**Background**

Grape growers and plant pathologists want to find disease early by photographing every vine, several times a season. Walking the rows with a camera is too slow. They need a vineyard crop scanning robot: a small wheeled vehicle that drives itself between the rows and photographs the foliage. We expect to sell 20 a year, as a mid-priced product. The maker is a small field-robot builder with general metalworking, printing and electronics assembly, and with suppliers for castings, mouldings, stock sections, circuit boards and coating.

**Goals**

- Drive at 1 m/s and turn on the spot at the end of a row.
- Carry 75 kg above the driving base on firm ground, with the scanning gear and its supports counted in.
- Run for 3 hours on a charge, from a 24 V supply that is charged in place.
- Photograph foliage 0.7 to 1.3 m from the cameras, about 1 m above the ground. Sun and shade must give like pictures, and driving may blur them by 0.2 mm at most.
- Fix each picture's place by satellite, with a clear view of the sky.
- Let users move the sensors by hand as their trials change.

**Constraints**

- At most 750 mm wide, 1,150 mm long and 1.9 m high, with 100 mm of ground clearance.
- About 70 kg without added payload, since it is lifted into a pickup.
- Stand fully loaded on a 15 degree slope with the power off.
- A stop button and a key must each cut the drives, even if one power switch has failed closed.
- IP44 for the driving base. Scanning itself is dry-weather work.
- Carry a 14 inch rugged laptop, 354 x 230 mm, that can stay open.

The designer's answer:

**What a turn on the spot costs**

I start with the ground, because it sizes the drives. I expect the robot to come out near 72 kg, but I size for 80 with the whole 75 kg on top: 155 kg, or 1,520 N. With 330 mm tyres, 1 m/s is 58 rpm.

Steered wheels would need four more joints with their own drives. Four fixed wheels that skid need none, but they scrub. With a wheelbase of 512 and a track of 555, the contact points lie on a diagonal of 755 mm. At a grip of 0.8 each side needs 0.8 x 760 N x 512/755 x 0.165 m = 68 N m. I therefore want 100 N m peak a side.

A 325 W brushed motor at 4,600 rpm gives 0.675 N m. Through 79:1 at 75% that is 40 N m continuous at 58 rpm, and 100 N m is the gearmotor's peak rating. The jaw coupling is rated at 60 N m, and 120 peak.

One motor per wheel looks simple. But from the side plate's inner face to its encoder's tail a drive takes 346 mm, and the hull is 410 wide inside, so two can't lie in line. I use two gearmotors, one at the right front and one at the left rear (right and left as seen from the front), and belt each to the other wheel on its side. The two sides are then the same parts turned half round.

**A belt that must clear the belly**

If the driven wheel loses its grip, the belt carries the side's whole torque. A large pulley would lower the pull, but the axle is only 39 mm above the belly plate's top, and 36 teeth of 8 mm pitch have a radius of 46. I take 25 teeth, whose 68 mm flanges clear the plate by 5. The pull is 100 N m / 31.8 mm = 3.1 kN, so the belt is 30 wide, with carbon cords.

There is no idler. The belted axle's housing slides 1.5 mm each way in the side plate, a jack screw pushes it from outside, and six M6 screws clamp it to a nut plate.

Each axle runs in two 6205 bearings, 29 mm apart between their middles. The belt pulls 31.5 mm inboard of the inner one, which then sees 3.14 x 60.5/29 = 6.6 kN. The wheel's push can add 0.7, and the belt's pretension comes on top, so the bearing is at about its static rating of 7.8 kN. That needs full peak torque and a driven wheel without grip, and is to be tested. The pretension must be worked out first: if it adds over 0.5 kN, the bearings must stand farther apart.

The axles are C45, turned and ground at the bearing seats. Below the keyway of the driven axle's stub 20 mm of steel is left, and 100 N m shears it at 64 MPa. A key in a 25 mm bore presses with 8 kN on about 60 mm² of hub, or 133 MPa, so hubs and pulleys are 7075.

A welded hull won't hold a gearmotor in line with an axle. A turned case and a turned bell do it with spigots, from the axle's housing to the gearbox. Four M6 x 100 screws tie them, and a rubber saddle bears the motor's tail.

**Hull**

At 20 a year no mould or press tool pays. The hull is 5052 sheet, laser cut, folded and TIG welded: side plates and belly 3 mm, bulkheads and tray 2 mm. Only the beams behind the bumpers are 6061 channel. A tube frame with loose panels would need more seams sealed. The side plates' flanges carry the covers and top rails, with the covers' nuts pressed in before welding.

Covers and bay floor close on 3 mm foam, squeezed to 2 mm by metal stops, so the screws can't crush it. The belly has four drain valves. Steel tube bumpers stand at both ends.

**Power and stopping**

The traction pack is 24 V, 30 Ah lithium iron phosphate, good for 100 A, since both motors at their peak take 80 and the rest about 4. Sealed lead is cheaper, but 20 Ah of it weigh 13 kg against 8, and don't last the three hours, as checked below. With the pack at the rear, the base brings 2.3 kg m behind the middle, against 3.0 ahead of it from deck, frame and gear. The centre of gravity thus lies 0.7 / 72 kg, or 10 mm, ahead of the middle. The pack slides out through the rear door, or is charged overnight at 4 A through a socket on that door. A cell that fails gives off gas, so each bulkhead has a vent plug under the deck's shelter.

Button and key stand in series. They feed the contactor's coil, the motor bridges' gate supply and the spring-applied brakes. If the contactor welds shut, the bridges still go dead. With a single contact, a button or key whose contact stuck would stop nothing, so each has two in series.

On 15 degrees, 155 kg needs 155 x 9.81 x 0.259 x 0.165/2 = 32.5 N m a side. A 0.5 N m brake behind 79:1 would hold 39.5. That is thin for 155 kg that could roll onto someone: half as much again asks for 1.5 x 32.5 / 79 = 0.62 N m. The brakes are therefore 0.65 N m, which holds 51.4. They are 50 mm across, because the drive has no length to spare.

**Holding cameras that will be moved**

A welded mast would be lighter, but every change of trial would mean new holes. I use sawn 20 and 40 mm slotted 6063 bar with hammer nuts, so brackets slide. The 4 mm deck sits on two rails 384 apart. Two foot rails stiffen its front overhang, and four 470 mm posts stand beside them. The crossbar's top is at 899 mm, and the satellite dome sits on a plate at 1,319, above the cameras and computers.

Two outward-looking stereo cameras stand at 960 mm, and a depth camera looks ahead. The main head looks left at 985 mm: two cameras 120 apart on one milled bar, doweled, with the flash between them. Continuous lamps as bright as sunlight would take about 0.8 kW, or 2.4 kWh in three hours, over three times what the traction pack holds. A 0.1 ms flash takes 60 A from a 20 V bank, or 1.2 kW, but at ten a second it averages 1.2 W. In 0.1 ms the robot moves 0.1 mm. Two 12 V, 2 Ah lithium batteries at the deck's right feed it, with 51 Wh for the 4 that three hours take. They come in 20 Ah cases, packed out with foam: full ones would weigh 3.8 kg more, and can still go in if a trial needs them. The side cameras' brackets and the flash housing are printed ASA.

**Cables, building and service**

No cable crosses a turning joint. Leads run outside the posts, tied and strapped, where they can be changed. The two cables from the bay have slack below the deck, so that it can be lifted to unplug them. A hatch under the laptop lets a hand reach the plugs.

The order is: weld and coat the hull; push the built axle cartridges in from outside; slip the belts on from inside and tighten them from outside; lower the gearmotors through the bay; fit boards, bay floor and battery; then covers and wheels. The frame is squared on the deck on a table and lifted on whole.

**Check against the brief**

- Speed: met, 1.0 m/s at 58 rpm.
- Turn on the spot: met on paper, 68 of 100 N m a side at a grip of 0.8. That is above the 40 continuous, so heating in repeated turns must be worked out.
- Payload of 75 kg: the drives meet it on firm ground. Deck, frame and gear take about 21 kg of it, an estimate. I would add nothing on rough ground. The 4 mm deck's stress and sag aren't shown, and must be calculated before release.
- Three hours: met on paper, and the run is still to be tested. Computer, network and sensors take about 60 W, contactor and lifted brakes 20. On firm soil 155 kg rolls at about 5% of its weight: 76 W at the wheels, or 127 into motors and gears at 60%. With the other 80 that is 207 W, or 620 Wh, and the pack holds 25.6 V x 30 Ah = 768. The turns must fit in the 148 left, which is still to be reckoned from the rows' length. A 20 Ah lead pack holds 480, of which it gives about three quarters when emptied in 3 h: enough for 1.7 hours.
- 24 V, charged in place: met for the traction pack. The flash batteries have no charging socket: their 51 Wh last about 12 runs at 4 Wh each, and then a charger must be clipped to their terminals. For them the need stays open until a socket is added.
- Camera height: met, 960 and 985 mm. Picture quality from 0.7 to 1.3 m is to be tested.
- Sun and shade: missed on paper, and to be tested. About 90,000 lm matches sunlight only if the optics keep it on about a square metre, and even then a sunlit leaf gets twice a shaded one's light. The flash must be much stronger, or its beam and the cameras' view narrower.
- Blur: 0.1 mm in the flash's light. What daylight adds while the shutter is open is to be tested. All shutters, also the side cameras' without flash, must close within 0.2 ms.
- Satellite view: met above the robot's own gear, apart from the thin whip aerial; reception between vines is to be tested. No timing pulse ties pictures to fixes yet; one must be added, or the delay measured.
- Sensors moved by hand: met for the cameras, which slide once a hex key has loosened their screws. The depth camera must first come off its plate, because it hides them, and the satellite receiver and inertial unit have fixed places. Whether those two may stay put must be asked of the buyer.
- Width: met, 669 mm.
- Length: met, 1,037 mm. The side cameras stand 43 mm ahead of the bumper tube, so a post can meet them first. That gives them a clear view past the frame, but the hazard stays open: they need a guard ahead of them.
- Height: met, 1,689 mm at the whip aerial's tip.
- Ground clearance: met, 121 mm under the belly's screw heads.
- Mass: not shown, since it rests on an estimate; all parts' masses must be added up, and the robot weighed. Wheels, traction battery, gearmotors, flash batteries and laptop alone are 10.4 + 8 + 8.2 + 1.4 + 2.2 = 30.2 kg, and I estimate 72 kg in all, with 1 for cables. The laptop pulls off its pads before the lift, which leaves 70. A lead pack and full flash batteries would add 5 + 3.8 = 8.8 kg.
- Slope with the power off: met, 51.4 against 32.5 N m a side. With its load centred it tips only if the centre of gravity is above 246/0.268 = 918 mm; 75 kg at 1 m over 80 at 0.4 give 690.
- Stop and key: met, for a welded contactor and for one stuck contact in either.
- IP44: to be tested on the base. The computer's and USB hub's sockets on the frame are open, so the robot must be covered in rain.
- Laptop: met; it lies open at the deck's rear, on 590 x 235 mm.
- Cost: not costed; parts and labour must be priced before release.

design.py (build123d, millimetres) builds the pieces and their assembly, and ends with product, the parts list, where each made piece names the folder of its shop programs. Its other words: bodies: what moves as one, the first standing still; joins: how the copies of a body hold; joints: a tree, each at 0 in the pose drawn; couples: gears, screws, belts and cables; rolls: how it runs on the floor; order: each copy with the way it comes from, and how far; show: about six seconds of the product at work; along: threaded on before the wire is fixed; carries: the load of its use; yearly: how many are made in a year; spec: the ratings, loads, sizes and flows of such a product; drives: what moves each axis; tools: tool points with their payload; unit: two parts of one bought reducer or screw; harnesses: wires and cables with their ends, holds and runs, cut to length. Part 1 of 5:

FILE: design.py
"""Vineyard scanning robot: a four-wheel skid-steer base with a slotted-bar frame for cameras and a satellite receiver."""

import math

from build123d import *


# Wheels: 13 x 5.00-6 lug tyres on 6 x 3.25 inch rims
WHEELBASE = 512
TRACK = 555
TYRE_D, TYRE_W, TYRE_WALL = 330, 114, 5
AXLE_Z = TYRE_D / 2
LUGS, LUG_H = 15, 14
RIM_D, RIM_W, RIM_LIP, RIM_WELL_D, RIM_T = 152.4, 82.5, 10, 124, 2
STUD_CIRCLE, WHEEL_PILOT_D = 80, 45

# Hull
HULL_W, HULL_TOP = 416, 365
HULL_BOTTOM = 123
NOSE_Y, NOSE_LOW, NOSE_HIGH = 418, 182, 250
BROW, CHIN = 40, 45
BROW_L = (HULL_TOP - NOSE_HIGH) / math.sin(math.radians(BROW))
TOP_Y = NOSE_Y - BROW_L * math.cos(math.radians(BROW))
BOTTOM_Y = NOSE_Y - (NOSE_LOW - HULL_BOTTOM) / math.tan(math.radians(CHIN))
HULL_T, HULL_R, FLANGE_W, FLANGE_SETBACK, MITRE = 3, 4, 24, 9, 1.5
SHEET_T, SHEET_R, STRIP_T, PLATE_T = 2, 2.5, 3, 5
SIDE_X = HULL_W / 2
INNER_X = SIDE_X - HULL_T
OPEN_X = SIDE_X - FLANGE_W
LIP_X = OPEN_X - 0.5
BELLY_T, BELLY_R, BELLY_LIP = 3, 4, 36
BELLY_DRAIN_D, BELLY_DRAIN_PITCH = 10, (320, 670)
BELLY_Z = HULL_BOTTOM + BELLY_T
BAY_L, FLOOR_Z, LEDGE_W = 296, 228, 24
BULKHEAD_Y = BAY_L / 2 + SHEET_T
FLOOR, FLOOR_RIM = (2 * OPEN_X - 12, BAY_L - 8), 18  # lifts out between the top rails
FLOOR_HOLES = [(i * (FLOOR[0] - FLOOR_RIM) / 2, j * (FLOOR[1] - FLOOR_RIM) / 2) for j in (1, 0, -1) for i in (1, 0, -1) if i or j]
DRAIN_D, DRAIN_Y, TOP_LIP, TIE_W, TIE_H = 8, 110, 17, 50, 16
VENT_X, VENT_Z, VENT_D, VENT_WALL, VENT_BARB = 160, 335, 32, 1.5, 0.4
VENT_SLOTS, VENT_SLOT_W, VENT_PITCH = 17, 0.9, 1.6
BEAM_H, BEAM_D, BEAM_T, BEAM_Z = 50, 25, 3, 221

# Covers and bumpers
COVER_SCREW_X, BROW_SCREWS, CHIN_SCREW, CHIN_L = 192, (30, 90, 150), 30, 64
COVER_L = 176
DOOR_LIP, DOOR_GAP = 13, 1
SILL_FROM, SILL_W, SILL_SCREW, NOSE_SCREW_Z, DRIP_W, DRIP_OVER = 4, 25, (65, 22), 230, 24, 8
COVER_SCREWS = [(x, s) for x in (-COVER_SCREW_X, COVER_SCREW_X) for s in BROW_SCREWS]
CHIN_SCREWS = [(x, -CHIN_SCREW) for x in (-COVER_SCREW_X, COVER_SCREW_X)]
DOOR_SCREWS = [hole for hole in COVER_SCREWS if hole[1] != BROW_SCREWS[1]] + [SILL_SCREW]
GASKET_T, GASKET_GAP, GASKET_W, GASKET_STOP_D = 3, 2, 16, 8  # foam, squeezed by a third down to its stops
GASKET_TOP_W, GASKET_FROM = 10, 1  # on the bulkhead's lip, and short of each fold
BEAM_Y, BELLY_Y = NOSE_Y - GASKET_GAP, BOTTOM_Y - GASKET_GAP / math.sin(math.radians(CHIN))
BUMPER_D, BUMPER_WALL, BUMPER_Y, BUMPER_Z = 22, 1.5, 484, 227
BUMPER_STRAIGHT, BUMPER_R, BUMPER_SWEEP, BUMPER_END = 390, 55, 30, 44
BUMPER_MOUNT_X, BUMPER_SPACER_D, BUMPER_COPE = 110, 24, 5
BUMPER_SPACER_L = BUMPER_Y - BEAM_Y - BUMPER_D / 2 + BUMPER_COPE
BUMPER_THREAD_L, SLEEVE_D, SLEEVE_L, SLEEVE_HOLE, SLEEVE_SEAT_D = 20, 10, 23, 10.2, 11
SLEEVE_SEAT_L = BUMPER_COPE + (SLEEVE_L - BUMPER_D) / 2

# Axle cartridge; each _AT is a distance from the robot's middle plane
BEARING_BORE, BEARING_D, BEARING_W, BEARING_SPLIT = 25, 52, 15, 33.6  # 6205
AXLE_SPACER, BEARING_SPACER, SPACER_L, PULLEY_SPACER_L, SPACER_EDGE = (25.2, 31), (46, 51.8), 14, 6, 0.3  # bore and outside
HOUSING_L, HOUSING_D, SPIGOT_D, SPIGOT_L, SPIGOT_HOLE, LIP_D, LIP_L = 60, 62, 70, 6, 70.3, 46, 5
HOUSING_AT = SIDE_X - SPIGOT_L
HOUSING_FLANGE_D, HOUSING_FLANGE_T, HOUSING_FLATS = 98, 8, 78
TIE_HOLES, CASE_HOLES = [(x, y) for x in (-37, 37) for y in (-20, 20)], [(-42, 0), (42, 0)]
HOUSING_HOLES = TIE_HOLES + CASE_HOLES
INNER_BEARING_AT = HOUSING_AT + LIP_L
OUTER_BEARING_AT = INNER_BEARING_AT + BEARING_W + SPACER_L
SHOULDER_AT = OUTER_BEARING_AT + BEARING_W
BORE_CLIP_D, BORE_CLIP_T, BORE_CLIP_SLOT = 55, 2, 2.15  # DIN 472 52 x 2
SHAFT_CLIP_D, SHAFT_CLIP_T, SHAFT_CLIP_SLOT = 23.9, 1.2, 1.3  # DIN 471 25 x 1.2
SEAL_BORE, SEAL_W = 30, 7
AXLE_AT, AXLE_L, STUB_D, STUB_L, AXLE_THREAD_L = 131, 167, 24, 30, 20
HUB_FLANGE_D, HUB_FLATS, HUB_FLANGE_T, HUB_RING_T, HUB_L, SHIELD_D, SHIELD_BORE, SHIELD_L = 98, 74, 9, 4, 33, 70, 64, 8
HUB_AT = TRACK / 2 - RIM_T - HUB_FLANGE_T
KEY, OUTPUT_KEY = (8, 7, 28, 4, 3.3), (6, 6, 28, 3.5, 2.8)  # DIN 6885 A and B: width, height, length, depth in shaft, in hub
SLIP, LEAD_IN = 0.03, 0.5

# Belt drive: HTD 8M, in polyurethane with carbon cords, which bears a side's whole peak torque as a pull of 3.1 kN
BELT_PITCH, BELT_W, BELT_BACK, BELT_LAND = 8, 30, 1.55, 0.69
BELT_TOOTH = [(2.9, 0), (2.35, 1.55), (1.75, 2.6), (0.95, 3.15)]
PULLEY_TEETH, PULLEY_W, PULLEY_FLANGE_D, PULLEY_HOLE_D, PULLEY_HOLE_CIRCLE = 25, 32, 68, 9, 40
BELT_TEETH = PULLEY_TEETH + 2 * WHEELBASE // BELT_PITCH
GROOVE_R, GROOVE_DEPTH, TOOTH_TIP_R = 2.8, 3.3, 0.87  # ISO 13050 H8M, 22 to 27 teeth
PITCH_R = PULLEY_TEETH * BELT_PITCH / (2 * math.pi)
PULLEY_D = round(2 * (PITCH_R - BELT_LAND), 2)
PULLEY_AT = INNER_BEARING_AT - PULLEY_SPACER_L - SHEET_T - PULLEY_W
BELT_AT = PULLEY_AT + PULLEY_W / 2
PULLEY_PLAY = 0.3
SHAFT_CLIP_AT = PULLEY_AT - SHEET_T - PULLEY_PLAY
BELT_TRAVEL = 3  # the belted axle slides in the side plate, from 3 of slack in the belt to 3 of stretch
JACK, JACK_X, JACK_PITCH, JACK_SCREW_L = (14, 44, 12), -59, 30, 20
JACK_HOLES = [(JACK_X, s * JACK_PITCH / 2) for s in (-1, 1)]
NUT_PLATE_TOP = 41
GUARD_X, GUARD_L, GUARD_FOOT, GUARD_H, GUARD_T = 164, 246, 22, 84, 1.5
GUARD_HOLES = [(149, -100), (149, 100)]

# Gearmotor: 70 mm planetary flange with a 45 pilot and four M5 on a 60 circle
RATIO, GEARBOX_D, GEARBOX_L, MOTOR_D, MOTOR_L, BRAKE_D, BRAKE_L, ENCODER_D, ENCODER_L = 79, 70, 90, 70, 95, 50, 25, 36, 8
PILOT_D, PILOT_L, MOTOR_CIRCLE, MOTOR_THREAD_L, OUTPUT_D, OUTPUT_L = 45, 5, 60, 12, 20, 36
COUPLING_D, COUPLING_NECK_D, COUPLING_NECK_L, COUPLING_HUB_L, COUPLING_GAP, JAW_L, SET_SCREW_AT, SET_SCREW_L = 55, 40, 24, 30, 18, 16, 10, 6
COUPLING_AT = AXLE_AT + STUB_L - 2 * COUPLING_HUB_L - COUPLING_GAP
GEARBOX_AT = COUPLING_AT + COUPLING_HUB_L - OUTPUT_L
BRUSHES_AT = GEARBOX_AT - GEARBOX_L - MOTOR_L

# Pulley case and motor bell: two legs each, which pass between the belt's runs and centre the gearmotor on the axle's housing
CASE_L, CASE_BORE, CASE_SPIGOT_L, CASE_FLATS, CASE_END_T, LEG_W, LEG_WINDOW, LEG_THREAD_L = 76, 60, 3, 72, 6, 52, 24, 16
CASE_AT = INNER_X - CASE_L
BELL_L = CASE_AT - GEARBOX_AT
CASE_WINDOW, BELL_WINDOW = (10, 52), (10, 44)  # from and to
SADDLE, SADDLE_AT, SADDLE_SQUEEZE = (66, 14), BRUSHES_AT + 30, 0.6

# Boards: length, width, and the middle's place on the belly
BOARD_T, BOARD_MARGIN, STANDOFF_L, STANDOFF_D = 1.6, 5, 10, 4.2
BOARD_Z = HULL_BOTTOM + STANDOFF_L
POWER_BOARD, POWER_AT = (130, 100), (-50, 74)
CONTROL_BOARD, CONTROL_AT = (100, 80), (60, -82)
DRIVER_BOARD, DRIVER_AT, BRIDGE_Y = (90, 100), (88, 74), 7
GAP_PAD = (46, 26, 8)  # squeezed to 7

# Traction battery on its tray, and the shelf behind it; the units on the shelf are given by size, x and screw pitch
BATTERY, BATTERY_R, BATTERY_Y, BATTERY_PLAY = (334, 181, 77), 4, BULKHEAD_Y + 2, 4
HANDLE, HANDLE_BAR, HANDLE_Y = (200, 16, 40), 12, 47
TRAY_L, TRAY_TUCK, SHELF, SHELF_Z, SHELF_Y = 186, 0.7, (290, 42), 180, 360
GUIDE, RAMP, RAMP_X, RAMP_SLOPE = (150, 16, 3), (16, 70, 4), 149, 37
PACK_STRAP_X, PACK_STRAP_SLOT = 126, 28
FEEDER_X, FEEDER_Z, FEEDER_HOLE, FEEDER_BORE = 100, 203, 25, 19
FUSE, CONTACTOR, FUSE_BOX = ((44, 24, 22), -105, 58), ((40, 40, 48), -25, 52), ((44, 36, 26), 52, 58)
CONTACTOR_POLES = [(-9, 0), (9, 0)]

# Rear panel and bay sockets
PANEL, PANEL_AT, PANEL_MARGIN = (220, 76), (-60, 66), 7
PANEL_HOLES = {"stop": (72, 0, 22.3), "lamp 1": (36, -10, 8.2), "lamp 2": (36, 10, 8.2), "power": (6, 0, 19.2), "key": (-32, 0, 22.3), "charge": (-76, 0, 22.3)}
PANEL_SEAL_T, PANEL_SEAL_GAP = 1.2, 1  # free and squeezed
BAY_SOCKETS = {"Power socket": (-60, -30, 20), "Serial socket": (20, -30, 16)}  # place and thread
SOCKET_COLLAR, SOCKET_L, SOCKET_PLAY, INSERT_GAP = 8, 16, 0.3, 2

# Deck
DECK_W, DECK_FRONT, DECK_REAR, DECK_CORNER, DECK_T = 590, -455, 285, 55, 4
DECK_Z = HULL_TOP + 20 + DECK_T
TOP_RAIL_L, TOP_RAIL_SCREWS, DECK_SCREWS = 550, (-110, 0, 110), (-204, 30, 260)
DECK_SLOTS, DECK_SLOT = [(-255, -385), (255, -385), (-15, -425), (15, -425), (-15, -330), (15, -330)], (22, 8)
GROMMET_AT, GROMMET_HOLE, GROMMET_WAYS = (0, -70), 40, ((-8, 6.6), (8, 4))
HATCH, HATCH_Y = (270, 170), 170  # under the laptop: a hand reaches the plugs in the bay

# Slotted bar: 20 series, slot 6, for M5 hammer nuts
CELL, SLOT_W, SLOT_LIP, SLOT_ROOM, SLOT_SIDE, SLOT_FLOOR, SLOT_DEPTH, CORE_D, BAR_R = 20, 6.2, 1.5, 12, 2.9, 5.6, 6.1, 4.2, 1.5
HOLLOW = [(2.9, 1.8), (2.9, 4), (6.1, 7.2)]  # half widths and depths of an arm of the cross-shaped hollow
BAR = 2 * CELL
END_THREAD_L, HEAD_SEAT_D, HEAD_SEAT_L = 16, 10, 6.2
CORNER, CORNER_W, CORNER_T = 20, 17, 2.4
BATTERY_PAD, BATTERY_GAP = (30, 120, 6), 4  # foam between the bar and each flash battery

# Frame
FRAME_FRONT, FRAME_L, RAIL_X, POST_L = -450, 500, 50, 470
POST_X = RAIL_X + BAR
FRONT_Y, REAR_Y = FRAME_FRONT + CELL, FRAME_FRONT + FRAME_L - CELL
SPAN = FRAME_L - 2 * BAR
RAIL_BOLTS = (150, 230, 430)
BEAM_LOW = DECK_Z + POST_L
FRAME_TOP = BEAM_LOW + BAR
CROSSBAR_L, REAR_BEAM_L, CAP_BAR_L = 610, 2 * POST_X + BAR, 210
MAST_XS, MAST_CAP_H = (-42, 4), 22
LIGHT_X = POST_X - CELL / 2
LIGHT_UPRIGHTS = [(-LIGHT_X, -160), (LIGHT_X, -240)]
MAST_TOP = FRAME_TOP + SPAN
ROD_X, ROD_BOTTOM, ROD_L = 155, 614, 385
BRACE_L, BRACE_LEAN, BRACE_FOOT = 600, 18, (128, 655)
COMPUTER_BAR_L, COMPUTER_BAR_SCREWS = 125, (25, 110)

# Receiver: a dome in a dock with the correction radio behind it; rows are height, inset and front radius
DOME_AT, DOME_W, DOME_L, DOCK_L, DOME_BASE_H = (-12, -142), 192, 220, 120, 18
DOME_ROWS = [(0, 0, 80), (16, 7, 76), (32, 16, 70), (40, 25, 62), (44, 40, 50)]
DOCK_ROWS = [(0, 0), (27, 2), (47, 22)]
DOME_PITCH, DOME_FEET, DOME_SOCKET = (90, 120), 3, (-70, 172)
ANTENNA_PLATE = [(-70, -214), (30, -229), (89, -229), (89, -205), (62, -160), (62, -40), (30, 0), (30, 56), (-64, 56), (-64, 0), (-92, -40), (-92, -172)]
WHIP_AT, WHIP_L, COIL_Z, COIL_L = (-8, 194), 300, 85, 50

# Side stereo cameras, with a 1/4-20 UNC tripod thread
SIDE_CAMERA, SIDE_CAMERA_Z, SIDE_CAMERA_IN, SIDE_BASELINE = (33, 175, 30), 960, 20, 120
CAMERA_PLATE, CAMERA_PLATE_OUT, CAMERA_PLATE_T, CAMERA_ARM, CAMERA_ARM_L, CAMERA_PLATE_PITCH = (58, 80), 11, 11, 32, 38, 56

# Flash camera head: x toward the front, y up, z toward the vines
HEAD_AT, HEAD_SPACER = (-110, -88, 985), (20, 70, 12)
STEREO_T, STEREO_BODY, STEREO_ARM, STEREO_WINDOW = 8, 84, 38, (40, 34)
HEAD_FOOT_X, HEAD_FOOT_PITCH = HEAD_AT[1] - LIGHT_UPRIGHTS[0][1], 50
BASELINE, CAMERA_X, CAMERA, CAMERA_L, CAMERA_PITCH, CAMERA_PORT_D, DOWEL_HOLE = 120, 20, 28, 27, 21, 21, 2.98
LENS_D, LENS_L, C_MOUNT = 27, 28, 25.4
SHELL, SHELL_H, SHELL_WALL, SHELL_PITCH = 80, 24, 2.4, 68
STROBE_BOARD, STROBE_Z = (66, 54), 17
SPREADER_NOTCH = (18, 17)  # clears the pins of the lamp's plug
HOOD, HOOD_TOP, HOOD_PITCH = (48, 51, 26), 21, 60
LED_BOARD, LED_PITCH, REFLECTOR_D, REFLECTOR_H, REFLECTOR_THROAT = (78, 78), 38, 35, 21, 22

# Units on the deck and the left front post: sizes, and places of their middles
COMPUTER, COMPUTER_AT, COMPUTER_PITCH, PAD_T = (105, 105, 65), (-150, -350), (80, 80), 10
SWITCH, SWITCH_AT, SWITCH_PITCH = (80, 125, 28), (-140, -160), (50, 100)
RADIO, RADIO_AT, RADIO_PITCH = (60, 100, 34), (-146, -5), (36, 76)
AERIAL_AT, AERIAL_L = (-140, 25), 355
IMU, IMU_AT, IMU_PITCH = (52, 40, 18), (0, -200), (40, 28)
FLASH_BATTERY, FLASH_BATTERY_YS = (175, 166, 125), (-325, -75)
STRAP_Z, STRAP_W, STRAP_T = 431, 25, 1.5
LAPTOP, LAPTOP_Y, LAPTOP_LID = (354, 230, 24), 54, (14, 258)
LAPTOP_PAD, LAPTOP_PAD_X = (25, 180, 4), 150
DEPTH_CAMERA, DEPTH_CAMERA_X, DEPTH_CAMERA_Z, DEPTH_PITCH = (128, 28, 26), -84, 468, 95
USB_HUB, USB_HUB_Z, HUB_STRAP_ZS, HUB_STRAP_W = (18, 36, 108), 545, (563, 642), 16
JOINING_Z = 610
POST_STRAP_ZS, LEAD_STRAP_Z, LEAD_STRAP_L, LEAD_LOOP = (690, 780), 845, 36, (20, -22)
ADAPTER, ADAPTER_Z = (40, 22, 36), 712
LONG_TIE_Z = 790
BUNDLE_AT, BUNDLE_WAY, BUNDLE_D, BUNDLE_PITCH = (-183, -425, 507), (-0.8, 0, -0.6), 15, 16
TIE_MOUNT, LUG_T = (19, 19, 4.6), 0.8

# Sockets of the bought units: kind, mouth, way out and way along the pins, in each unit's own coordinates
MOUTHS = {"USB-A": (13, 6, 12), "USB-C": (9, 3.4, 7), "RJ45": (12, 7, 13), "barrel": (6, 6, 10), "D-sub 9": (17, 8.4, 6), "JST GH 2": (4, 4.4, 3), "XT90": (19, 8, 10),
          "M12 8": (12, 12, 9), "M12 4": (12, 12, 9)}  # M12 to IEC 61076-2-109 and -101, sealed
LEFT, RIGHT, BACK, UP, DOWN = (-1, 0, 0), (1, 0, 0), (0, 1, 0), (0, 0, 1), (0, 0, -1)
PORTS = {
    "Computer": [*[("USB-A", (-COMPUTER[0] / 2, y, z), LEFT, BACK) for y, z in ((10, 12), (32, 40))],
                 *[(kind, (x, COMPUTER[1] / 2, z), BACK, RIGHT) for kind, x, z in (("USB-A", 20, 50), ("RJ45", -25, 48), ("barrel", -25, 12), ("D-sub 9", 20, 12))]],
    "Network switch": [*[("M12 8", (-10, y, SWITCH[2]), UP, BACK) for y in range(-44, 45, 22)], ("M12 4", (24, 0, SWITCH[2]), UP, BACK)],
    "Radio": [("M12 8", (-14, -30, RADIO[2]), UP, BACK)],
    "USB hub": [*[("USB-A", (0, USB_HUB[1] / 2, z), BACK, RIGHT) for z in range(36, 79, 14)], ("barrel", (0, 9, 0), DOWN, BACK)],
    "Serial adapter": [("D-sub 9", (ADAPTER[0] / 2, 0, ADAPTER[2]), UP, RIGHT)],
    "Depth camera": [("USB-C", (44, -DEPTH_CAMERA[1] / 2, 12), (0, -1, 0), RIGHT)],
    "Vision camera": [("RJ45", (0, 0, 0), DOWN, RIGHT), ("JST GH 2", (-CAMERA / 2, 0, 12), LEFT, BACK)],
    "Traction battery": [("XT90", (-70, BATTERY[1] / 2, 22), BACK, RIGHT)],
}

CLEAR = {3: 3.4, 4: 4.5, 5: 5.5, 6: 6.6, 8: 9}
CLINCH_HOLE = {4: 5.4, 6: 8.7}
WASHER = (5.3, 10, 1)  # ISO 7089 M5
SUNK_HEAD_D = 11.2  # ISO 10642 M5
X, Y, Z = Vector(1, 0, 0), Vector(0, 1, 0), Vector(0, 0, 1)
ON_FLOOR = (Align.CENTER, Align.CENTER, Align.MIN)
HANGING = (Align.CENTER, Align.CENTER, Align.MAX)
HALF_TURN = Location((0, 0, 0), (0, 0, 180))
BOTH = [Location(), HALF_TURN]
BROW_FACE = Location((0, -NOSE_Y, NOSE_HIGH), (BROW, 0, 0))
CHIN_FACE = Location((0, -NOSE_Y, NOSE_LOW), (180 - CHIN, 0, 0))


def facing(at, up, across=None):
    """A place whose z points along up, and whose x along across."""
    return Plane(origin=at, x_dir=across, z_dir=up).location


def mouths(unit):
    """What a unit's sockets take out of its case."""
    def mouth(kind):
        wide, high, deep = MOUTHS[kind]
        hollow = Solid.make_cylinder(wide / 2, deep) if wide == high else Pos(-wide / 2, -high / 2) * Solid.make_box(wide, high, deep)
        return Pos(0, 0, -deep) * (hollow - Solid.make_cylinder(wide / 2 - INSERT_GAP, deep) if kind.startswith("M12") else hollow)

    return [facing(at, out, row) * mouth(kind) for kind, at, out, row in PORTS[unit]]


def corners(pitch_x, pitch_y, about=(0, 0)):
    return [(about[0] + i * pitch_x / 2, about[1] + j * pitch_y / 2) for i in (-1, 1) for j in (-1, 1)]


def board_holes(size):
    """At the corners, and halfway along a long board."""
    long, wide = (v - 2 * BOARD_MARGIN for v in size)
    return corners(long, wide) + [(0, -wide / 2), (0, wide / 2)] * (long > 100)


def shifted(points, by, closed=False):
    """The corners of a polyline whose sides have each moved to their left."""
    ends = [Vector(p) for p in points + points[:1] * closed]
    ways = [(b - a).normalized() for a, b in zip(ends, ends[1:])]
    starts = [a + Z.cross(way) * d for a, way, d in zip(ends, ways, by)]
    meet = [starts[k] + ways[k] * ((starts[k - 1] - starts[k]).cross(ways[k - 1]).Z / ways[k].cross(ways[k - 1]).Z) for k in range(0 if closed else 1, len(ways))]
    return [(p.X, p.Y) for p in (meet if closed else [starts[0], *meet, ends[-1] + Z.cross(ways[-1]) * by[-1]])]


def folded(points, t=SHEET_T, r=SHEET_R):
    """The section of a folded sheet that lies to the left of a polyline."""
    back = shifted(points, [t] * len(points))
    with BuildSketch() as section:
        Polygon(*points, *back[::-1], align=None)
        for k in range(1, len(points) - 1):
            a, b, c = (Vector(p) for p in points[k - 1:k + 2])
            outer, inner = (points[k], back[k]) if (b - a).cross(c - b).Z > 0 else (back[k], points[k])
            fillet(section.vertices().sort_by_distance((*inner, 0))[0], r)
            fillet(section.vertices().sort_by_distance((*outer, 0))[0], r + t)
    return section.sketch


def outline(points):
    """A flat face inside a polygon, given either way round."""
    area = sum(a[0] * b[1] - a[1] * b[0] for a, b in zip(points, points[1:] + points[:1]))
    with BuildSketch() as flat:
        Polygon(*(points if area > 0 else points[::-1]), align=None)
    return flat.sketch


def bar_cells(nx, ny):
    return [((i - (nx - 1) / 2) * CELL, (j - (ny - 1) / 2) * CELL) for i in range(nx) for j in range(ny)]


def bar_section(nx, ny):
    """Slotted bar of nx by ny cells: a slot in each outer face of a cell, a screw core in its middle, a hollow between cells."""
    half = [(SLOT_W / 2, -1), (SLOT_W / 2, SLOT_LIP), (SLOT_ROOM / 2, SLOT_LIP), (SLOT_ROOM / 2, SLOT_SIDE), (SLOT_FLOOR / 2, SLOT_DEPTH)]
    both_sides = lambda side: outline([(w, -d) for w, d in side] + [(-w, -d) for w, d in side[::-1]])
    slot = both_sides(half)
    arms = {n: both_sides(HOLLOW + [(HOLLOW[-1][0], n * CELL / 2 + 1)]) for n in (1, 2)}
    with BuildSketch() as section:
        RectangleRounded(nx * CELL, ny * CELL, BAR_R)
        for turn, wide, deep in ((0, nx, ny), (90, ny, nx), (180, nx, ny), (270, ny, nx)):
            face = Rot(0, 0, turn) * Pos(0, deep * CELL / 2)
            with Locations(*[face * Pos(*cell) for cell in bar_cells(wide, 1)]):
                add(slot, mode=Mode.SUBTRACT)
            if wide == 2:
                with Locations(face):
                    add(arms[deep], mode=Mode.SUBTRACT)
        with Locations(*bar_cells(nx, ny)):
            Circle(CORE_D / 2, mode=Mode.SUBTRACT)
    return section.sketch


# Places that holes and copies share
FRONT_AXLE, REAR_AXLE = (facing((0, y, AXLE_Z), X, Y) for y in (-WHEELBASE / 2, WHEELBASE / 2))
AXLES = [FRONT_AXLE, HALF_TURN * FRONT_AXLE, REAR_AXLE, HALF_TURN * REAR_AXLE]
WHEELS = ["right front wheel", "left rear wheel", "right rear wheel", "left front wheel"]
DRIVEN = AXLES[:2]
MOTOR_HOLES = [tuple(at.position)[:2] for at in PolarLocations(MOTOR_CIRCLE / 2, 4, 45)]
PULLEY_HOLES = [tuple(at.position)[:2] for at in PolarLocations(PULLEY_HOLE_CIRCLE / 2, 6)][1:]  # none behind the keyway
BOARDS = [(Pos(*POWER_AT, BOARD_Z), POWER_BOARD), (Pos(*CONTROL_AT, BOARD_Z), CONTROL_BOARD), *[(side * Pos(*DRIVER_AT, BOARD_Z), DRIVER_BOARD) for side in BOTH[::-1]]]
STANDOFFS = [tuple((place * Pos(*hole)).position)[:2] for place, size in BOARDS for hole in board_holes(size)]
SHELF_UNITS = {"Main fuse": FUSE, "Contactor": CONTACTOR, "Fuse box": FUSE_BOX}
SHELF_HOLES = [(x + s * pitch / 2, SHELF_Y) for _, x, pitch in SHELF_UNITS.values() for s in (-1, 1)]
PANEL_SCREWS = corners(PANEL[0] - 2 * PANEL_MARGIN, PANEL[1] - 2 * PANEL_MARGIN)
PANEL_WINDOW = (PANEL[0] - 4 * PANEL_MARGIN, PANEL[1] - 3 * PANEL_MARGIN)
POSTS = [(x, y) for y in (FRONT_Y, REAR_Y) for x in (-POST_X, POST_X)]
STUB_POSTS = [(POST_X, sum(FLASH_BATTERY_YS) / 2 + s * CELL) for s in (-1, 1)]
TWO_CORES = [(-CELL / 2, -CELL / 2), (CELL / 2, CELL / 2)]
POST_SCREWS = [hole for post in POSTS for hole in corners(CELL, CELL, post)] + [(x + u, y + v) for x, y in STUB_POSTS for u, v in TWO_CORES]
BEAM_BOLTS = [(s * (POST_X + u), v) for v, u in TWO_CORES for s in (-1, 1)]
MAST_BOLTS = [(x + u, v) for x in MAST_XS for u, v in TWO_CORES]
RAIL_HOLES = [(x, FRAME_FRONT + y) for x in (-RAIL_X, RAIL_X) for y in RAIL_BOLTS]
DECK_HOLES = [(x, y) for x in (-COVER_SCREW_X, COVER_SCREW_X) for y in DECK_SCREWS]
COMPUTER_BAR_AT = (-POST_X - CELL, FRONT_Y + CELL / 2)
COMPUTER_BAR_HOLES = [(COMPUTER_BAR_AT[0] - d, COMPUTER_BAR_AT[1]) for d in COMPUTER_BAR_SCREWS]
COMPUTER_HOLES = corners(*COMPUTER_PITCH, COMPUTER_AT)
UNIT_HOLES = corners(*SWITCH_PITCH, SWITCH_AT)[::3] + corners(*RADIO_PITCH, RADIO_AT)[::3] + corners(*IMU_PITCH, IMU_AT)[::3]
PLATE_BRACKET_HOLES = [(x, y + CELL) for x, y in LIGHT_UPRIGHTS]
CAMERAS = [(CAMERA_X, s * BASELINE / 2) for s in (1, -1)]
CAMERA_SCREWS = [hole for at in CAMERAS for hole in corners(CAMERA_PITCH, CAMERA_PITCH, at)[::3]]
CAMERA_DOWELS = [hole for at in CAMERAS for hole in corners(CAMERA_PITCH, CAMERA_PITCH, at)[1:3]]
DEPTH_PLATE_HOLES = [(x - POST_X - DEPTH_CAMERA_X, 0) for x, _ in bar_cells(2, 1)]
HEAD_BOLTS = [(HEAD_FOOT_X, s * HEAD_FOOT_PITCH / 2) for s in (-1, 1)]
HOOD_HOLES = [(s * HOOD_PITCH / 2, 0) for s in (-1, 1)]


# ---------------------------------------------------------------- hull and covers


def make_side_plate():
    """Outer face on x = 0; five flanges fold inward to carry rails and covers."""
    # The corner reliefs are welded shut with the hull; no bead is drawn
    half = [(BOTTOM_Y, HULL_BOTTOM), (NOSE_Y, NOSE_LOW), (NOSE_Y, NOSE_HIGH), (TOP_Y, HULL_TOP)]
    bend = HULL_R + HULL_T
    insets = [bend + GASKET_GAP, GASKET_GAP, bend + GASKET_GAP, bend, bend + GASKET_GAP, GASKET_GAP, bend + GASKET_GAP, 0]
    web = shifted(half + [(-y, z) for y, z in half[::-1]], insets, closed=True)
    flange = folded([(0, -1), (0, bend), (-FLANGE_W, bend)], HULL_T, HULL_R)
    with BuildPart() as plate:
        extrude(Plane.YZ * outline(web), amount=HULL_T, dir=-X)
        for k, (a, b) in enumerate(zip(web, web[1:])):
            if insets[k] >= bend:
                edge = Vector(0, *b) - Vector(0, *a)
                before, after = (MITRE if insets[k + way] >= bend else FLANGE_SETBACK for way in (-1, 1))
                start = Vector(0, *a) + edge.normalized() * before
                extrude(Plane(start, x_dir=X, z_dir=edge) * flange, amount=edge.length - before - after, dir=edge.normalized())
        with BuildSketch(Plane.YZ):
            with Locations((-WHEELBASE / 2, AXLE_Z)):
                Circle(SPIGOT_HOLE / 2)
                with Locations(*HOUSING_HOLES):
                    Circle(CLEAR[6] / 2)
            with Locations((WHEELBASE / 2, AXLE_Z)):
                SlotCenterToCenter(BELT_TRAVEL, SPIGOT_HOLE)
                for x, y in (hole for hole in HOUSING_HOLES if hole[0] > 0):
                    with Locations((0, y)):
                        SlotCenterToCenter(2 * x + BELT_TRAVEL, CLEAR[6])
                with Locations(*JACK_HOLES):
                    Circle(CLINCH_HOLE[6] / 2)
            with Locations(*[(y, FLOOR_Z + DRAIN_D / 2) for y in (-DRAIN_Y, DRAIN_Y)]):
                Circle(DRAIN_D / 2)  # the bay drains outward
        extrude(amount=-HULL_T, mode=Mode.SUBTRACT)
        for side, end in zip((1, -1), BOTH):
            x = side * (COVER_SCREW_X - SIDE_X)
            with Locations(*[end * BROW_FACE * Pos(x, s) for s in BROW_SCREWS], end * CHIN_FACE * Pos(x, -CHIN_SCREW)):
                Hole(CLINCH_HOLE[4] / 2, 2 * HULL_T)
        with Locations(*[(COVER_SCREW_X - SIDE_X, y, HULL_TOP) for y in TOP_RAIL_SCREWS]):
            Hole(CLEAR[5] / 2, 2 * HULL_T)
    return plate.part


def make_belly_plate():
    """Both ends turn up behind the covers' gaskets; each corner drains."""
    run, rise = BELLY_LIP * math.cos(math.radians(CHIN)), BELLY_LIP * math.sin(math.radians(CHIN))
    with BuildPart() as plate:
        extrude(Plane.YZ * folded([(-BELLY_Y - run, rise), (-BELLY_Y, 0), (BELLY_Y, 0), (BELLY_Y + run, rise)], BELLY_T, BELLY_R), amount=LIP_X, both=True)
        Box(2 * INNER_X, 2 * (BELLY_Y - BELLY_R - BELLY_T / 2), BELLY_T, align=ON_FLOOR)
        for holes, d in ((corners(*BELLY_DRAIN_PITCH), BELLY_DRAIN_D), ([(s * x, y) for s in (1, -1) for x, y in GUARD_HOLES], CLEAR[4]), (STANDOFFS, STANDOFF_D)):
            with Locations(*holes):
                Hole(d / 2)
    return plate.part


def make_drain_plug():
    """Snaps into the belly; its slit lips let water out and none in."""
    with BuildPart() as plug:
        Cylinder(BELLY_DRAIN_D / 2 + 3, 2, align=HANGING)
        fillet(plug.edges().sort_by(Axis.Z)[0], 1.5)
        Cylinder(BELLY_DRAIN_D / 2, BELLY_T, align=ON_FLOOR)
        with Locations((0, 0, BELLY_T)):
            Cone(BELLY_DRAIN_D / 2 + 0.8, BELLY_DRAIN_D / 2 - 0.5, 1, align=ON_FLOOR)
        Cylinder(BELLY_DRAIN_D / 2 - 2, 2 * BELLY_T, align=ON_FLOOR, mode=Mode.SUBTRACT)
    return plug.part


def make_vent_plug():
    """Snaps into the bulkhead, in the deck's shelter; a failed cell's gas leaves by its slots."""
    with BuildPart() as plug:
        Cylinder(VENT_D / 2 + 3, VENT_WALL, align=HANGING)
        fillet(plug.edges().sort_by(Axis.Z)[0], 1)
        Cylinder(VENT_D / 2, SHEET_T, align=ON_FLOOR)
        with Locations((0, 0, SHEET_T)):
            Cone(VENT_D / 2 + VENT_BARB, VENT_D / 2 - 1, 3, align=ON_FLOOR)
        Cylinder(VENT_D / 2 - VENT_WALL, 3 * SHEET_T, align=ON_FLOOR, mode=Mode.SUBTRACT)
        with BuildSketch():
            with GridLocations(0, VENT_PITCH, 1, VENT_SLOTS):
                Rectangle(VENT_D, VENT_SLOT_W)
            Circle(VENT_D / 2 - VENT_WALL, mode=Mode.INTERSECT)
        extrude(amount=-VENT_WALL, mode=Mode.SUBTRACT)
    return plug.part


def make_bulkhead():
    """End wall of the bay, with the ledge for its floor, a vent above the battery's top, the hull's top panel and a lip for the cover's gasket."""
    low, high, under = FLOOR_Z - SHEET_T, HULL_TOP - SHEET_T, HULL_TOP - HULL_T
    cos, sin = math.cos(math.radians(BROW)), math.sin(math.radians(BROW))
    edge = TOP_Y - BULKHEAD_Y + (SHEET_T * cos - SHEET_T - GASKET_GAP) / sin
    with BuildPart() as wall:
        extrude(Plane.YZ * folded([(-LEDGE_W, low), (0, low), (0, high), (edge, high), (edge + TOP_LIP * cos, high - TOP_LIP * sin)]), amount=LIP_X, both=True)
        extrude(Plane.YZ * folded([(-LEDGE_W, low), (0, low), (0, under - HULL_R)]), amount=INNER_X, both=True)
        for s in (-1, 1):  # ears, welded up under the side plates' flanges
            ear = [(LIP_X + 1, under - HULL_R), (INNER_X, under - HULL_R), (INNER_X - HULL_R, under - 0.3), (LIP_X + 1, under - 0.3)]
            extrude(Plane.XZ * outline([(s * x, z) for x, z in ear]), amount=SHEET_T, dir=-Y)
        with Locations(*[(x, y - BULKHEAD_Y, FLOOR_Z) for x, y in FLOOR_HOLES if y > 0]):
            Hole(CLINCH_HOLE[4] / 2, 2 * SHEET_T)
        with Locations(facing((VENT_X, 0, VENT_Z), Y)):
            Hole(VENT_D / 2, 2 * SHEET_T)
    return wall.part


def strip(long, wide, t, holes=(), d=0):
    with BuildPart() as flat:
        with BuildSketch():
            Rectangle(long, wide)
            for hole in holes:
                with Locations(hole):
                    Circle(d / 2, mode=Mode.SUBTRACT)
        extrude(amount=t)
    return flat.part


LEDGE_X = (FLOOR[0] / 2 - FLOOR_RIM + INNER_X) / 2


def make_floor_ledge():
    return strip(2 * (INNER_X - LEDGE_X), 2 * (BULKHEAD_Y - LEDGE_W), SHEET_T, [(FLOOR_HOLES[0][0] - LEDGE_X, 0)], CLINCH_HOLE[4])


def make_sill():
    return strip(2 * OPEN_X, SILL_W, HULL_T, [(SILL_SCREW[0], SILL_SCREW[1] - SILL_FROM - SILL_W / 2)], CLINCH_HOLE[4])


def make_drip_strip():
    """The cover's top edge tucks under it."""
    return strip(2 * COVER_SCREW_X - CELL - 2, DRIP_W, SHEET_T)


def make_front_tie():
    """Holds the side plates over the front axles, as the battery tray does at the rear."""
    with BuildPart() as tie:
        extrude(Plane.YZ * folded([(-TIE_W / 2, TIE_H), (-TIE_W / 2, 0), (TIE_W / 2, 0), (TIE_W / 2, TIE_H)]), amount=INNER_X, both=True)
    return tie.part


BEAM_HOLES = [(s * x, z - BEAM_Z, d) for x, z, d in ((BUMPER_MOUNT_X, BUMPER_Z, CLEAR[6]), (COVER_SCREW_X, NOSE_SCREW_Z, CLINCH_HOLE[4])) for s in (-1, 1)]


def make_nose_beam():
    """Channel behind the nose: its back lies on z = 0."""
    with BuildPart() as beam:
        Box(2 * INNER_X, BEAM_H, BEAM_D, align=ON_FLOOR)
        with Locations((0, 0, BEAM_T)):
            Box(2 * INNER_X, BEAM_H - 2 * BEAM_T, BEAM_D, align=ON_FLOOR, mode=Mode.SUBTRACT)
        for x, y, d in BEAM_HOLES:
            with Locations((x, y)):
                Hole(d / 2)
    return beam.part


def make_battery_tray():
    """Welded along both sides and the front; the rear edge folds down as a beam, and out again as a shelf."""
    drop = SHELF_Z - FLOOR_Z
    with BuildPart() as tray:
        extrude(Plane.YZ * folded([(-TRAY_TUCK, 0), (TRAY_L, 0), (TRAY_L, drop), (TRAY_L + SHELF[1], drop)]), amount=INNER_X, both=True)
        with Locations(*[(s * (SHELF[0] + INNER_X) / 2, TRAY_L, drop + 4 * SHEET_T) for s in (-1, 1)]):
            Box(INNER_X, 3 * SHELF[1], SHELF[1], align=HANGING, mode=Mode.SUBTRACT)
        with Locations(*corners(2 * PACK_STRAP_X, BATTERY[1] + 2 * BATTERY_R, (0, BATTERY_Y - BULKHEAD_Y + BATTERY[1] / 2))):
            Box(PACK_STRAP_SLOT, 4 * BATTERY_R, 4 * BATTERY_R, mode=Mode.SUBTRACT)
        with Locations(facing((FEEDER_X, TRAY_L, FEEDER_Z - FLOOR_Z + SHEET_T), Y)):
            Hole(FEEDER_HOLE / 2, 2 * SHEET_T)
        with Locations(*[(x, y - BULKHEAD_Y) for x, y in SHELF_HOLES]):
            Hole(CLINCH_HOLE[4] / 2)
    return tray.part


def make_battery_guide():
    return strip(*GUIDE)


def make_battery_ramp():
    """The battery slides up it and over the sill's gasket."""
    return strip(*RAMP)


def make_bay_floor():
    with BuildPart() as floor:
        with BuildSketch():
            RectangleRounded(*FLOOR, 4)
            with Locations(*FLOOR_HOLES):
                Circle(CLEAR[5] / 2, mode=Mode.SUBTRACT)
            for x, y, d in BAY_SOCKETS.values():
                with Locations((x, y)):
                    Circle((d + SOCKET_PLAY) / 2, mode=Mode.SUBTRACT)
        extrude(amount=SHEET_T)
    return floor.part


def make_belt_guard():
    with BuildPart() as guard:
        extrude(Plane.XZ * folded([(-GUARD_FOOT, 0), (0, 0), (0, GUARD_H)], GUARD_T), amount=GUARD_L / 2, both=True)
        with Locations(*[(x - GUARD_X, y) for x, y in GUARD_HOLES]):
            Hole(CLINCH_HOLE[4] / 2)
    return guard.part


def end_cover(brow_l, brow_screws=(), nose_screws=()):
    """Chin, nose and brow in one folded sheet, about the foot of the nose."""
    high = NOSE_HIGH - NOSE_LOW
    brow = (brow_l * math.cos(math.radians(BROW)), high + brow_l * math.sin(math.radians(BROW)))
    chin = (CHIN_L * math.cos(math.radians(CHIN)), -CHIN_L * math.sin(math.radians(CHIN)))
    home = Pos(0, NOSE_Y, -NOSE_LOW)
    with BuildPart() as cover:
        extrude(Plane.YZ * folded([chin, (0, 0), (0, high), brow]), amount=SIDE_X, both=True)
        for x in (-COVER_SCREW_X, COVER_SCREW_X):
            with Locations(*[home * BROW_FACE * Pos(x, s) for s in brow_screws], *[facing((x, 0, z - NOSE_LOW), Y) for z in nose_screws], home * CHIN_FACE * Pos(x, -CHIN_SCREW)):
                Hole(CLEAR[5] / 2, 2 * SHEET_T)
        with Locations(*[facing((s * BUMPER_MOUNT_X, 0, BUMPER_Z - NOSE_LOW), Y) for s in (-1, 1)]):
            Hole(BUMPER_SPACER_D / 2 + 1, 2 * SHEET_T)
    return cover.part


def make_front_cover():
    return end_cover(COVER_L, BROW_SCREWS)


def make_rear_cover():
    return end_cover(DOOR_LIP, nose_screws=[NOSE_SCREW_Z])


def make_battery_door():
    with BuildPart() as door:
        with BuildSketch():
            with Locations((0, DOOR_LIP + DOOR_GAP)):
                RectangleRounded(HULL_W, COVER_L - DOOR_LIP - DOOR_GAP, 2, align=(Align.CENTER, Align.MIN))
            with Locations(*DOOR_SCREWS):
                Circle(CLEAR[5] / 2, mode=Mode.SUBTRACT)
            with Locations(PANEL_AT):
                RectangleRounded(*PANEL_WINDOW, 5, mode=Mode.SUBTRACT)
                with Locations(*PANEL_SCREWS):
                    Circle(CLINCH_HOLE[4] / 2, mode=Mode.SUBTRACT)
        extrude(amount=SHEET_T)
    return door.part


def make_control_panel():
    with BuildPart() as panel:
        with BuildSketch():
            RectangleRounded(*PANEL, 6)
            with Locations(*PANEL_SCREWS):
                Circle(CLEAR[4] / 2, mode=Mode.SUBTRACT)
            for x, y, d in PANEL_HOLES.values():  # 22.3 holes to IEC 60947-5-1
                with Locations((x, y)):
                    Circle(d / 2, mode=Mode.SUBTRACT)
        extrude(amount=SHEET_T)
    return panel.part


def gasket(outside, window, screws, middle=0.0, window_middle=0.0):
    """A frame of self-adhesive foam, with a hole for the stop at each screw."""
    with BuildPart() as frame:
        with BuildSketch():
            with Locations((0, middle)):
                RectangleRounded(*outside, 4)
            with Locations((0, window_middle)):
                RectangleRounded(*window, 4, mode=Mode.SUBTRACT)
            with Locations(*screws):
                Circle(GASKET_STOP_D / 2, mode=Mode.SUBTRACT)
        extrude(amount=GASKET_T)
    return frame.part


def make_cover_gasket():
    high = COVER_L - SHEET_T
    sill, lip = SILL_FROM + SILL_W, high - GASKET_TOP_W
    return gasket((2 * (OPEN_X + GASKET_W), high - GASKET_FROM), (2 * OPEN_X, lip - sill), COVER_SCREWS + [SILL_SCREW], (GASKET_FROM + high) / 2, (sill + lip) / 2)


def make_chin_gasket():
    """Open toward the nose, where the nose gaskets carry it on."""
    low = CHIN_L - SHEET_T
    return gasket((2 * (OPEN_X + GASKET_W), low - GASKET_FROM), (2 * OPEN_X, 2 * (low - GASKET_W)), CHIN_SCREWS, -(low + GASKET_FROM) / 2)


def make_nose_gasket():
    stops = [(COVER_SCREW_X - (OPEN_X + SIDE_X) / 2, s * (NOSE_SCREW_Z - (NOSE_LOW + NOSE_HIGH) / 2)) for s in (-1, 1)]
    return strip(FLANGE_W, NOSE_HIGH - NOSE_LOW - 2 * GASKET_FROM, GASKET_T, stops, GASKET_STOP_D)


def make_floor_gasket():
    return gasket(FLOOR, [size - 2 * FLOOR_RIM for size in FLOOR], FLOOR_HOLES)


def make_panel_gasket():
    return gasket(PANEL, PANEL_WINDOW, PANEL_SCREWS)


def bumper_path():
    """Centre line of the bumper's +x half."""
    with BuildLine() as path:
        middle = Line((0, 0), (BUMPER_STRAIGHT / 2, 0))
        bend = JernArc(middle @ 1, middle % 1, BUMPER_R, BUMPER_SWEEP)
        Line(bend @ 1, bend @ 1 + (bend % 1) * BUMPER_END)
    return path.wire()


def make_bumper():
    path = bumper_path()
    with BuildPart() as bumper:
        with BuildSketch(Plane.YZ):
            Circle(BUMPER_D / 2)
            Circle(BUMPER_D / 2 - BUMPER_WALL, mode=Mode.SUBTRACT)
        sweep(path=path)
        with Locations(facing((BUMPER_MOUNT_X, 0, 0), Y)):
            Hole(SLEEVE_HOLE / 2, BUMPER_D)
        mirror(about=Plane.YZ)
    return bumper.part


def make_bumper_sleeve():
    """Welded through the tube, so that the screw can't crush it."""
    return make_ring(SLEEVE_D - 2 * BUMPER_WALL, SLEEVE_D, SLEEVE_L)


def make_bumper_spacer():
    with BuildPart() as spacer:
        Cylinder(BUMPER_SPACER_D / 2, BUMPER_SPACER_L, align=ON_FLOOR)
        chamfer(spacer.edges().filter_by(GeomType.CIRCLE), LEAD_IN)
        Hole(5 / 2)
        Hole(6 / 2, BUMPER_THREAD_L)
        with Locations((0, 0, BUMPER_SPACER_L)):
            Hole(6 / 2, BUMPER_THREAD_L + BUMPER_COPE)
            Hole(SLEEVE_SEAT_D / 2, SLEEVE_SEAT_L)
        with Locations((0, 0, BUMPER_Y - BEAM_Y)):
            Cylinder(BUMPER_D / 2, 2 * BUMPER_SPACER_D, rotation=(0, 90, 0), mode=Mode.SUBTRACT)
    return spacer.part


def make_tube_plug():
    with BuildPart() as plug:
        Cylinder(BUMPER_D / 2, 4, align=ON_FLOOR)
        fillet(plug.edges().sort_by(Axis.Z)[-1], 3)
        Cylinder(BUMPER_D / 2 - 3, 12, align=HANGING)
        with Locations(*[(0, 0, -z) for z in (4, 7, 10)]):
            Cylinder(BUMPER_D / 2 - BUMPER_WALL + 0.05, 1)  # ribs, 20.5 across when free, drawn as they lie in the tube
    return plug.part


# ---------------------------------------------------------------- axles and drives

SPIGOT_R = (SPIGOT_D - SLIP) / 2
HOUSING_OUTSIDE = [(SPIGOT_R - LEAD_IN, 0), (SPIGOT_R, LEAD_IN), (SPIGOT_R, SPIGOT_L), (HOUSING_FLANGE_D / 2, SPIGOT_L),
                   (HOUSING_FLANGE_D / 2, SPIGOT_L + HOUSING_FLANGE_T), (HOUSING_D / 2, SPIGOT_L + HOUSING_FLANGE_T), (HOUSING_D / 2, HOUSING_L - 1), (HOUSING_D / 2 - 1, HOUSING_L)]
HOUSING_BORE = [(BEARING_D / 2 + LEAD_IN, HOUSING_L), (BEARING_D / 2, HOUSING_L - 1), (BEARING_D / 2, LIP_L), (LIP_D / 2, LIP_L), (LIP_D / 2, 0)]


def make_bearing_housing():
    with BuildPart() as housing:
        revolve(Plane.XZ * outline(HOUSING_OUTSIDE + HOUSING_BORE), Axis.Z)  # bore 52 H7
        with Locations((0, 0, SHOULDER_AT - HOUSING_AT)):
            Cylinder(BORE_CLIP_D / 2, BORE_CLIP_SLOT, align=ON_FLOOR, mode=Mode.SUBTRACT)
        Box(2 * HOUSING_FLANGE_D, HOUSING_FLATS, 3 * HOUSING_L, mode=Mode.INTERSECT)
        with Locations(*HOUSING_HOLES):
            Hole(CLEAR[6] / 2)
    return housing.part


SEAT_R, SLIP_R, STUB_R = (BEARING_BORE + 0.01) / 2, (BEARING_BORE - SLIP) / 2, (STUB_D - SLIP) / 2  # bearing seats 25 k6
SEAT_Z, COLLAR_Z, HUB_Z = INNER_BEARING_AT - AXLE_AT - 2, SHOULDER_AT - AXLE_AT, HUB_AT - AXLE_AT
AXLE_INBOARD = [(STUB_R - LEAD_IN, 0), (STUB_R, LEAD_IN), (STUB_R, STUB_L), (SLIP_R, STUB_L + LEAD_IN), (SLIP_R, SEAT_Z), (SEAT_R, SEAT_Z + 1),
                (SEAT_R, COLLAR_Z), (SEAL_BORE / 2 - LEAD_IN, COLLAR_Z), (SEAL_BORE / 2, COLLAR_Z + 1.5), (SEAL_BORE / 2, HUB_Z)]
AXLE_OUTBOARD = [(SLIP_R, HUB_Z), (SLIP_R, AXLE_L - 1), (SLIP_R - 1, AXLE_L)]
KEYWAYS = [(KEY, STUB_D, AXLE_AT + STUB_L / 2), (KEY, BEARING_BORE, BELT_AT), (KEY, BEARING_BORE, HUB_AT + HUB_L / 2 - 1)]
DRIVEN_AXLE, BELTED_AXLE = (AXLE_INBOARD, KEYWAYS), (AXLE_INBOARD[2:], KEYWAYS[1:])

def wheel_axle(inboard, keyways):
    with BuildPart() as axle:
        revolve(Plane.XZ * outline([(0, inboard[0][1]), *inboard, *AXLE_OUTBOARD, (0, AXLE_L)]), Axis.Z)
        with BuildSketch(Plane.XY.offset(SHAFT_CLIP_AT - AXLE_AT)):
            Circle(BEARING_BORE)
            Circle(SHAFT_CLIP_D / 2, mode=Mode.SUBTRACT)
        extrude(amount=-SHAFT_CLIP_SLOT, mode=Mode.SUBTRACT)
        for (wide, _, long, deep, _), d, at in keyways:
            with BuildSketch(Plane((d / 2 - deep, 0, at - AXLE_AT), x_dir=Z, z_dir=X)):
                SlotOverall(long, wide)
            extrude(amount=2 * deep, mode=Mode.SUBTRACT)
        with Locations((0, 0, AXLE_L)):
            Hole(10 / 2, AXLE_THREAD_L)
            Hole(8.5 / 2, AXLE_THREAD_L + 5)
    return axle.part


def make_driven_axle():
    return wheel_axle(*DRIVEN_AXLE)


def make_belted_axle():
    """It has no stub, so that the gearmotor opposite can be drawn off its own."""
    return wheel_axle(*BELTED_AXLE)


HUB_OUTSIDE = [(SHIELD_D / 2, -SHIELD_L), (SHIELD_D / 2, -HUB_RING_T), (HUB_FLANGE_D / 2, -HUB_RING_T), (HUB_FLANGE_D / 2, HUB_FLANGE_T), (WHEEL_PILOT_D / 2 - 0.1, HUB_FLANGE_T),
               (WHEEL_PILOT_D / 2 - 0.1, HUB_L - 1), (WHEEL_PILOT_D / 2 - 1.1, HUB_L)]
HUB_BORE = [(BEARING_BORE / 2, HUB_L), (BEARING_BORE / 2, LEAD_IN), (BEARING_BORE / 2 + LEAD_IN, 0), (SHIELD_BORE / 2, 0), (SHIELD_BORE / 2, -SHIELD_L)]


def make_wheel_hub():
    """The lip overlaps the housing, and keeps grass off the seal."""
    with BuildPart() as hub:
        revolve(Plane.XZ * outline(HUB_OUTSIDE + HUB_BORE), Axis.Z)
        Box(HUB_FLATS, HUB_FLATS, 3 * HUB_L, mode=Mode.INTERSECT)
        Box(BEARING_BORE / 2 + KEY[4], KEY[0], 3 * HUB_L, align=(Align.MIN, Align.CENTER, Align.CENTER), mode=Mode.SUBTRACT)
        with PolarLocations(STUD_CIRCLE / 2, 4, 45):
            Hole(8 / 2)
    return hub.part


def spacer_ring(bore, outside, length=SPACER_L):
    with BuildPart() as spacer:
        Cylinder(outside / 2, length, align=ON_FLOOR)
        Hole(bore / 2)
        chamfer(spacer.edges().group_by(Axis.Z)[-1], SPACER_EDGE)
    return spacer.part


def make_axle_spacer():
    return spacer_ring(*AXLE_SPACER)


def make_pulley_spacer():
    return spacer_ring(*AXLE_SPACER, PULLEY_SPACER_L)


def make_bearing_spacer():
    return spacer_ring(*BEARING_SPACER)


GROOVE_CENTRE, ROUNDING_OUT = PULLEY_D / 2 - GROOVE_DEPTH + GROOVE_R, PULLEY_D / 2 - TOOTH_TIP_R
MOUTH_ANGLE = math.acos((GROOVE_CENTRE ** 2 + ROUNDING_OUT ** 2 - (GROOVE_R + TOOTH_TIP_R) ** 2) / (2 * GROOVE_CENTRE * ROUNDING_OUT))
GROOVE_MOUTH = Vector(math.cos(MOUTH_ANGLE), math.sin(MOUTH_ANGLE)) * PULLEY_D / 2
GROOVE_FLANK = X * GROOVE_CENTRE + (GROOVE_MOUTH.normalized() * ROUNDING_OUT - X * GROOVE_CENTRE).normalized() * GROOVE_R
GROOVE_SIDE = [(p.X, p.Y) for p in (GROOVE_FLANK, GROOVE_MOUTH)]


def make_pulley():
    """Each groove runs out into the rim by two roundings, which clear the roots of the belt's teeth."""
    flank, mouth = GROOVE_SIDE
    with BuildSketch() as groove:
        with BuildLine():
            ThreePointArc((flank[0], -flank[1]), (GROOVE_CENTRE - GROOVE_R, 0), flank)
            for s in (1, -1):
                RadiusArc((flank[0], s * flank[1]), (mouth[0], s * mouth[1]), -s * TOOTH_TIP_R)
            Polyline(mouth, (PULLEY_D / 2 + GROOVE_R, 0), (mouth[0], -mouth[1]))
        make_face()
    with BuildPart() as pulley:
        with BuildSketch():
            Circle(PULLEY_D / 2)
            with PolarLocations(0, PULLEY_TEETH):
                add(groove.sketch, mode=Mode.SUBTRACT)
            with Locations(*PULLEY_HOLES):
                Circle(PULLEY_HOLE_D / 2, mode=Mode.SUBTRACT)
        extrude(amount=PULLEY_W)
        with Locations((0, 0, PULLEY_W)):
            CounterSinkHole(BEARING_BORE / 2, BEARING_BORE / 2 + LEAD_IN, counter_sink_angle=90)
        Box(BEARING_BORE / 2 + KEY[4], KEY[0], 3 * PULLEY_W, align=(Align.MIN, Align.CENTER, Align.CENTER), mode=Mode.SUBTRACT)
    return pulley.part


def make_pulley_flange():
    with BuildPart() as flange:
        Cylinder(PULLEY_FLANGE_D / 2, SHEET_T, align=ON_FLOOR)
        Hole((BEARING_BORE + 0.3) / 2)
    return flange.part


def belt_line(h=0.0):
    """Clockwise from the far side of the belted pulley, h outside the pitch line."""
    r = PITCH_R + h
    with BuildLine(mode=Mode.PRIVATE):
        edges = [JernArc((WHEELBASE + r, 0), (0, -1), r, -90)]
        for turn in (-180, -90):
            edges.append(Line(edges[-1] @ 1, edges[-1] @ 1 + (edges[-1] % 1) * WHEELBASE))
            edges.append(JernArc(edges[-1] @ 1, edges[-1] % 1, r, turn))
    return edges


def make_belt():
    pitch_line, tooth = belt_line(), [(-u, d) for u, d in BELT_TOOTH] + BELT_TOOTH[::-1]
    length = sum(edge.length for edge in pitch_line)

    def point(s, depth):
        for edge in pitch_line:
            if s <= edge.length:
                return edge @ (s / edge.length) + (edge % (s / edge.length)).cross(Z) * depth
            s -= edge.length

    inside = [point((k * length / BELT_TEETH + u) % length, BELT_LAND + d) for k in range(BELT_TEETH) for u, d in tooth]
    back = Wire(belt_line(BELT_BACK))
    with BuildPart() as belt:
        extrude(Face(back, [Wire.make_polygon(inside)]), amount=BELT_W, dir=Z)
    return belt.part


def make_nut_plate():
    """Hangs on the belted housing's spigot; the side plate is clamped between the two."""
    with BuildPart() as plate:
        with BuildSketch():
            Circle(HOUSING_FLANGE_D / 2)
            with Locations((0, -LEG_W / 2)):
                Rectangle(2 * HOUSING_FLANGE_D, LEG_W / 2 + NUT_PLATE_TOP, align=(Align.CENTER, Align.MIN), mode=Mode.INTERSECT)
            Circle(SPIGOT_HOLE / 2, mode=Mode.SUBTRACT)
        extrude(amount=PLATE_T)
        with Locations(*HOUSING_HOLES):
            Hole(6 / 2)
    return plate.part


def make_tensioner_block():
    """Its screw jacks the belted housing away from the driven one."""
    with BuildPart() as block:
        Box(*JACK, align=ON_FLOOR)
        with GridLocations(0, JACK_PITCH, 1, 2):
            Hole(CLEAR[6] / 2)
        with Locations(facing((0, 0, JACK[2] / 2), X)):
            Hole(6 / 2)
    return block.part


CASE_OUTSIDE = [(SPIGOT_R - LEAD_IN, -CASE_SPIGOT_L), (SPIGOT_R, LEAD_IN - CASE_SPIGOT_L), (SPIGOT_R, 0), (HOUSING_FLANGE_D / 2, 0), (HOUSING_FLANGE_D / 2, CASE_L)]
CASE_INSIDE = [(SPIGOT_D / 2 + LEAD_IN, CASE_L), (SPIGOT_D / 2, CASE_L - LEAD_IN), (SPIGOT_D / 2, CASE_END_T), (CASE_BORE / 2, CASE_END_T), (CASE_BORE / 2, -CASE_SPIGOT_L)]
BELL_OUTSIDE = [(PILOT_D / 2 + LEAD_IN, 0), (HOUSING_FLANGE_D / 2, 0), (HOUSING_FLANGE_D / 2, BELL_L)]
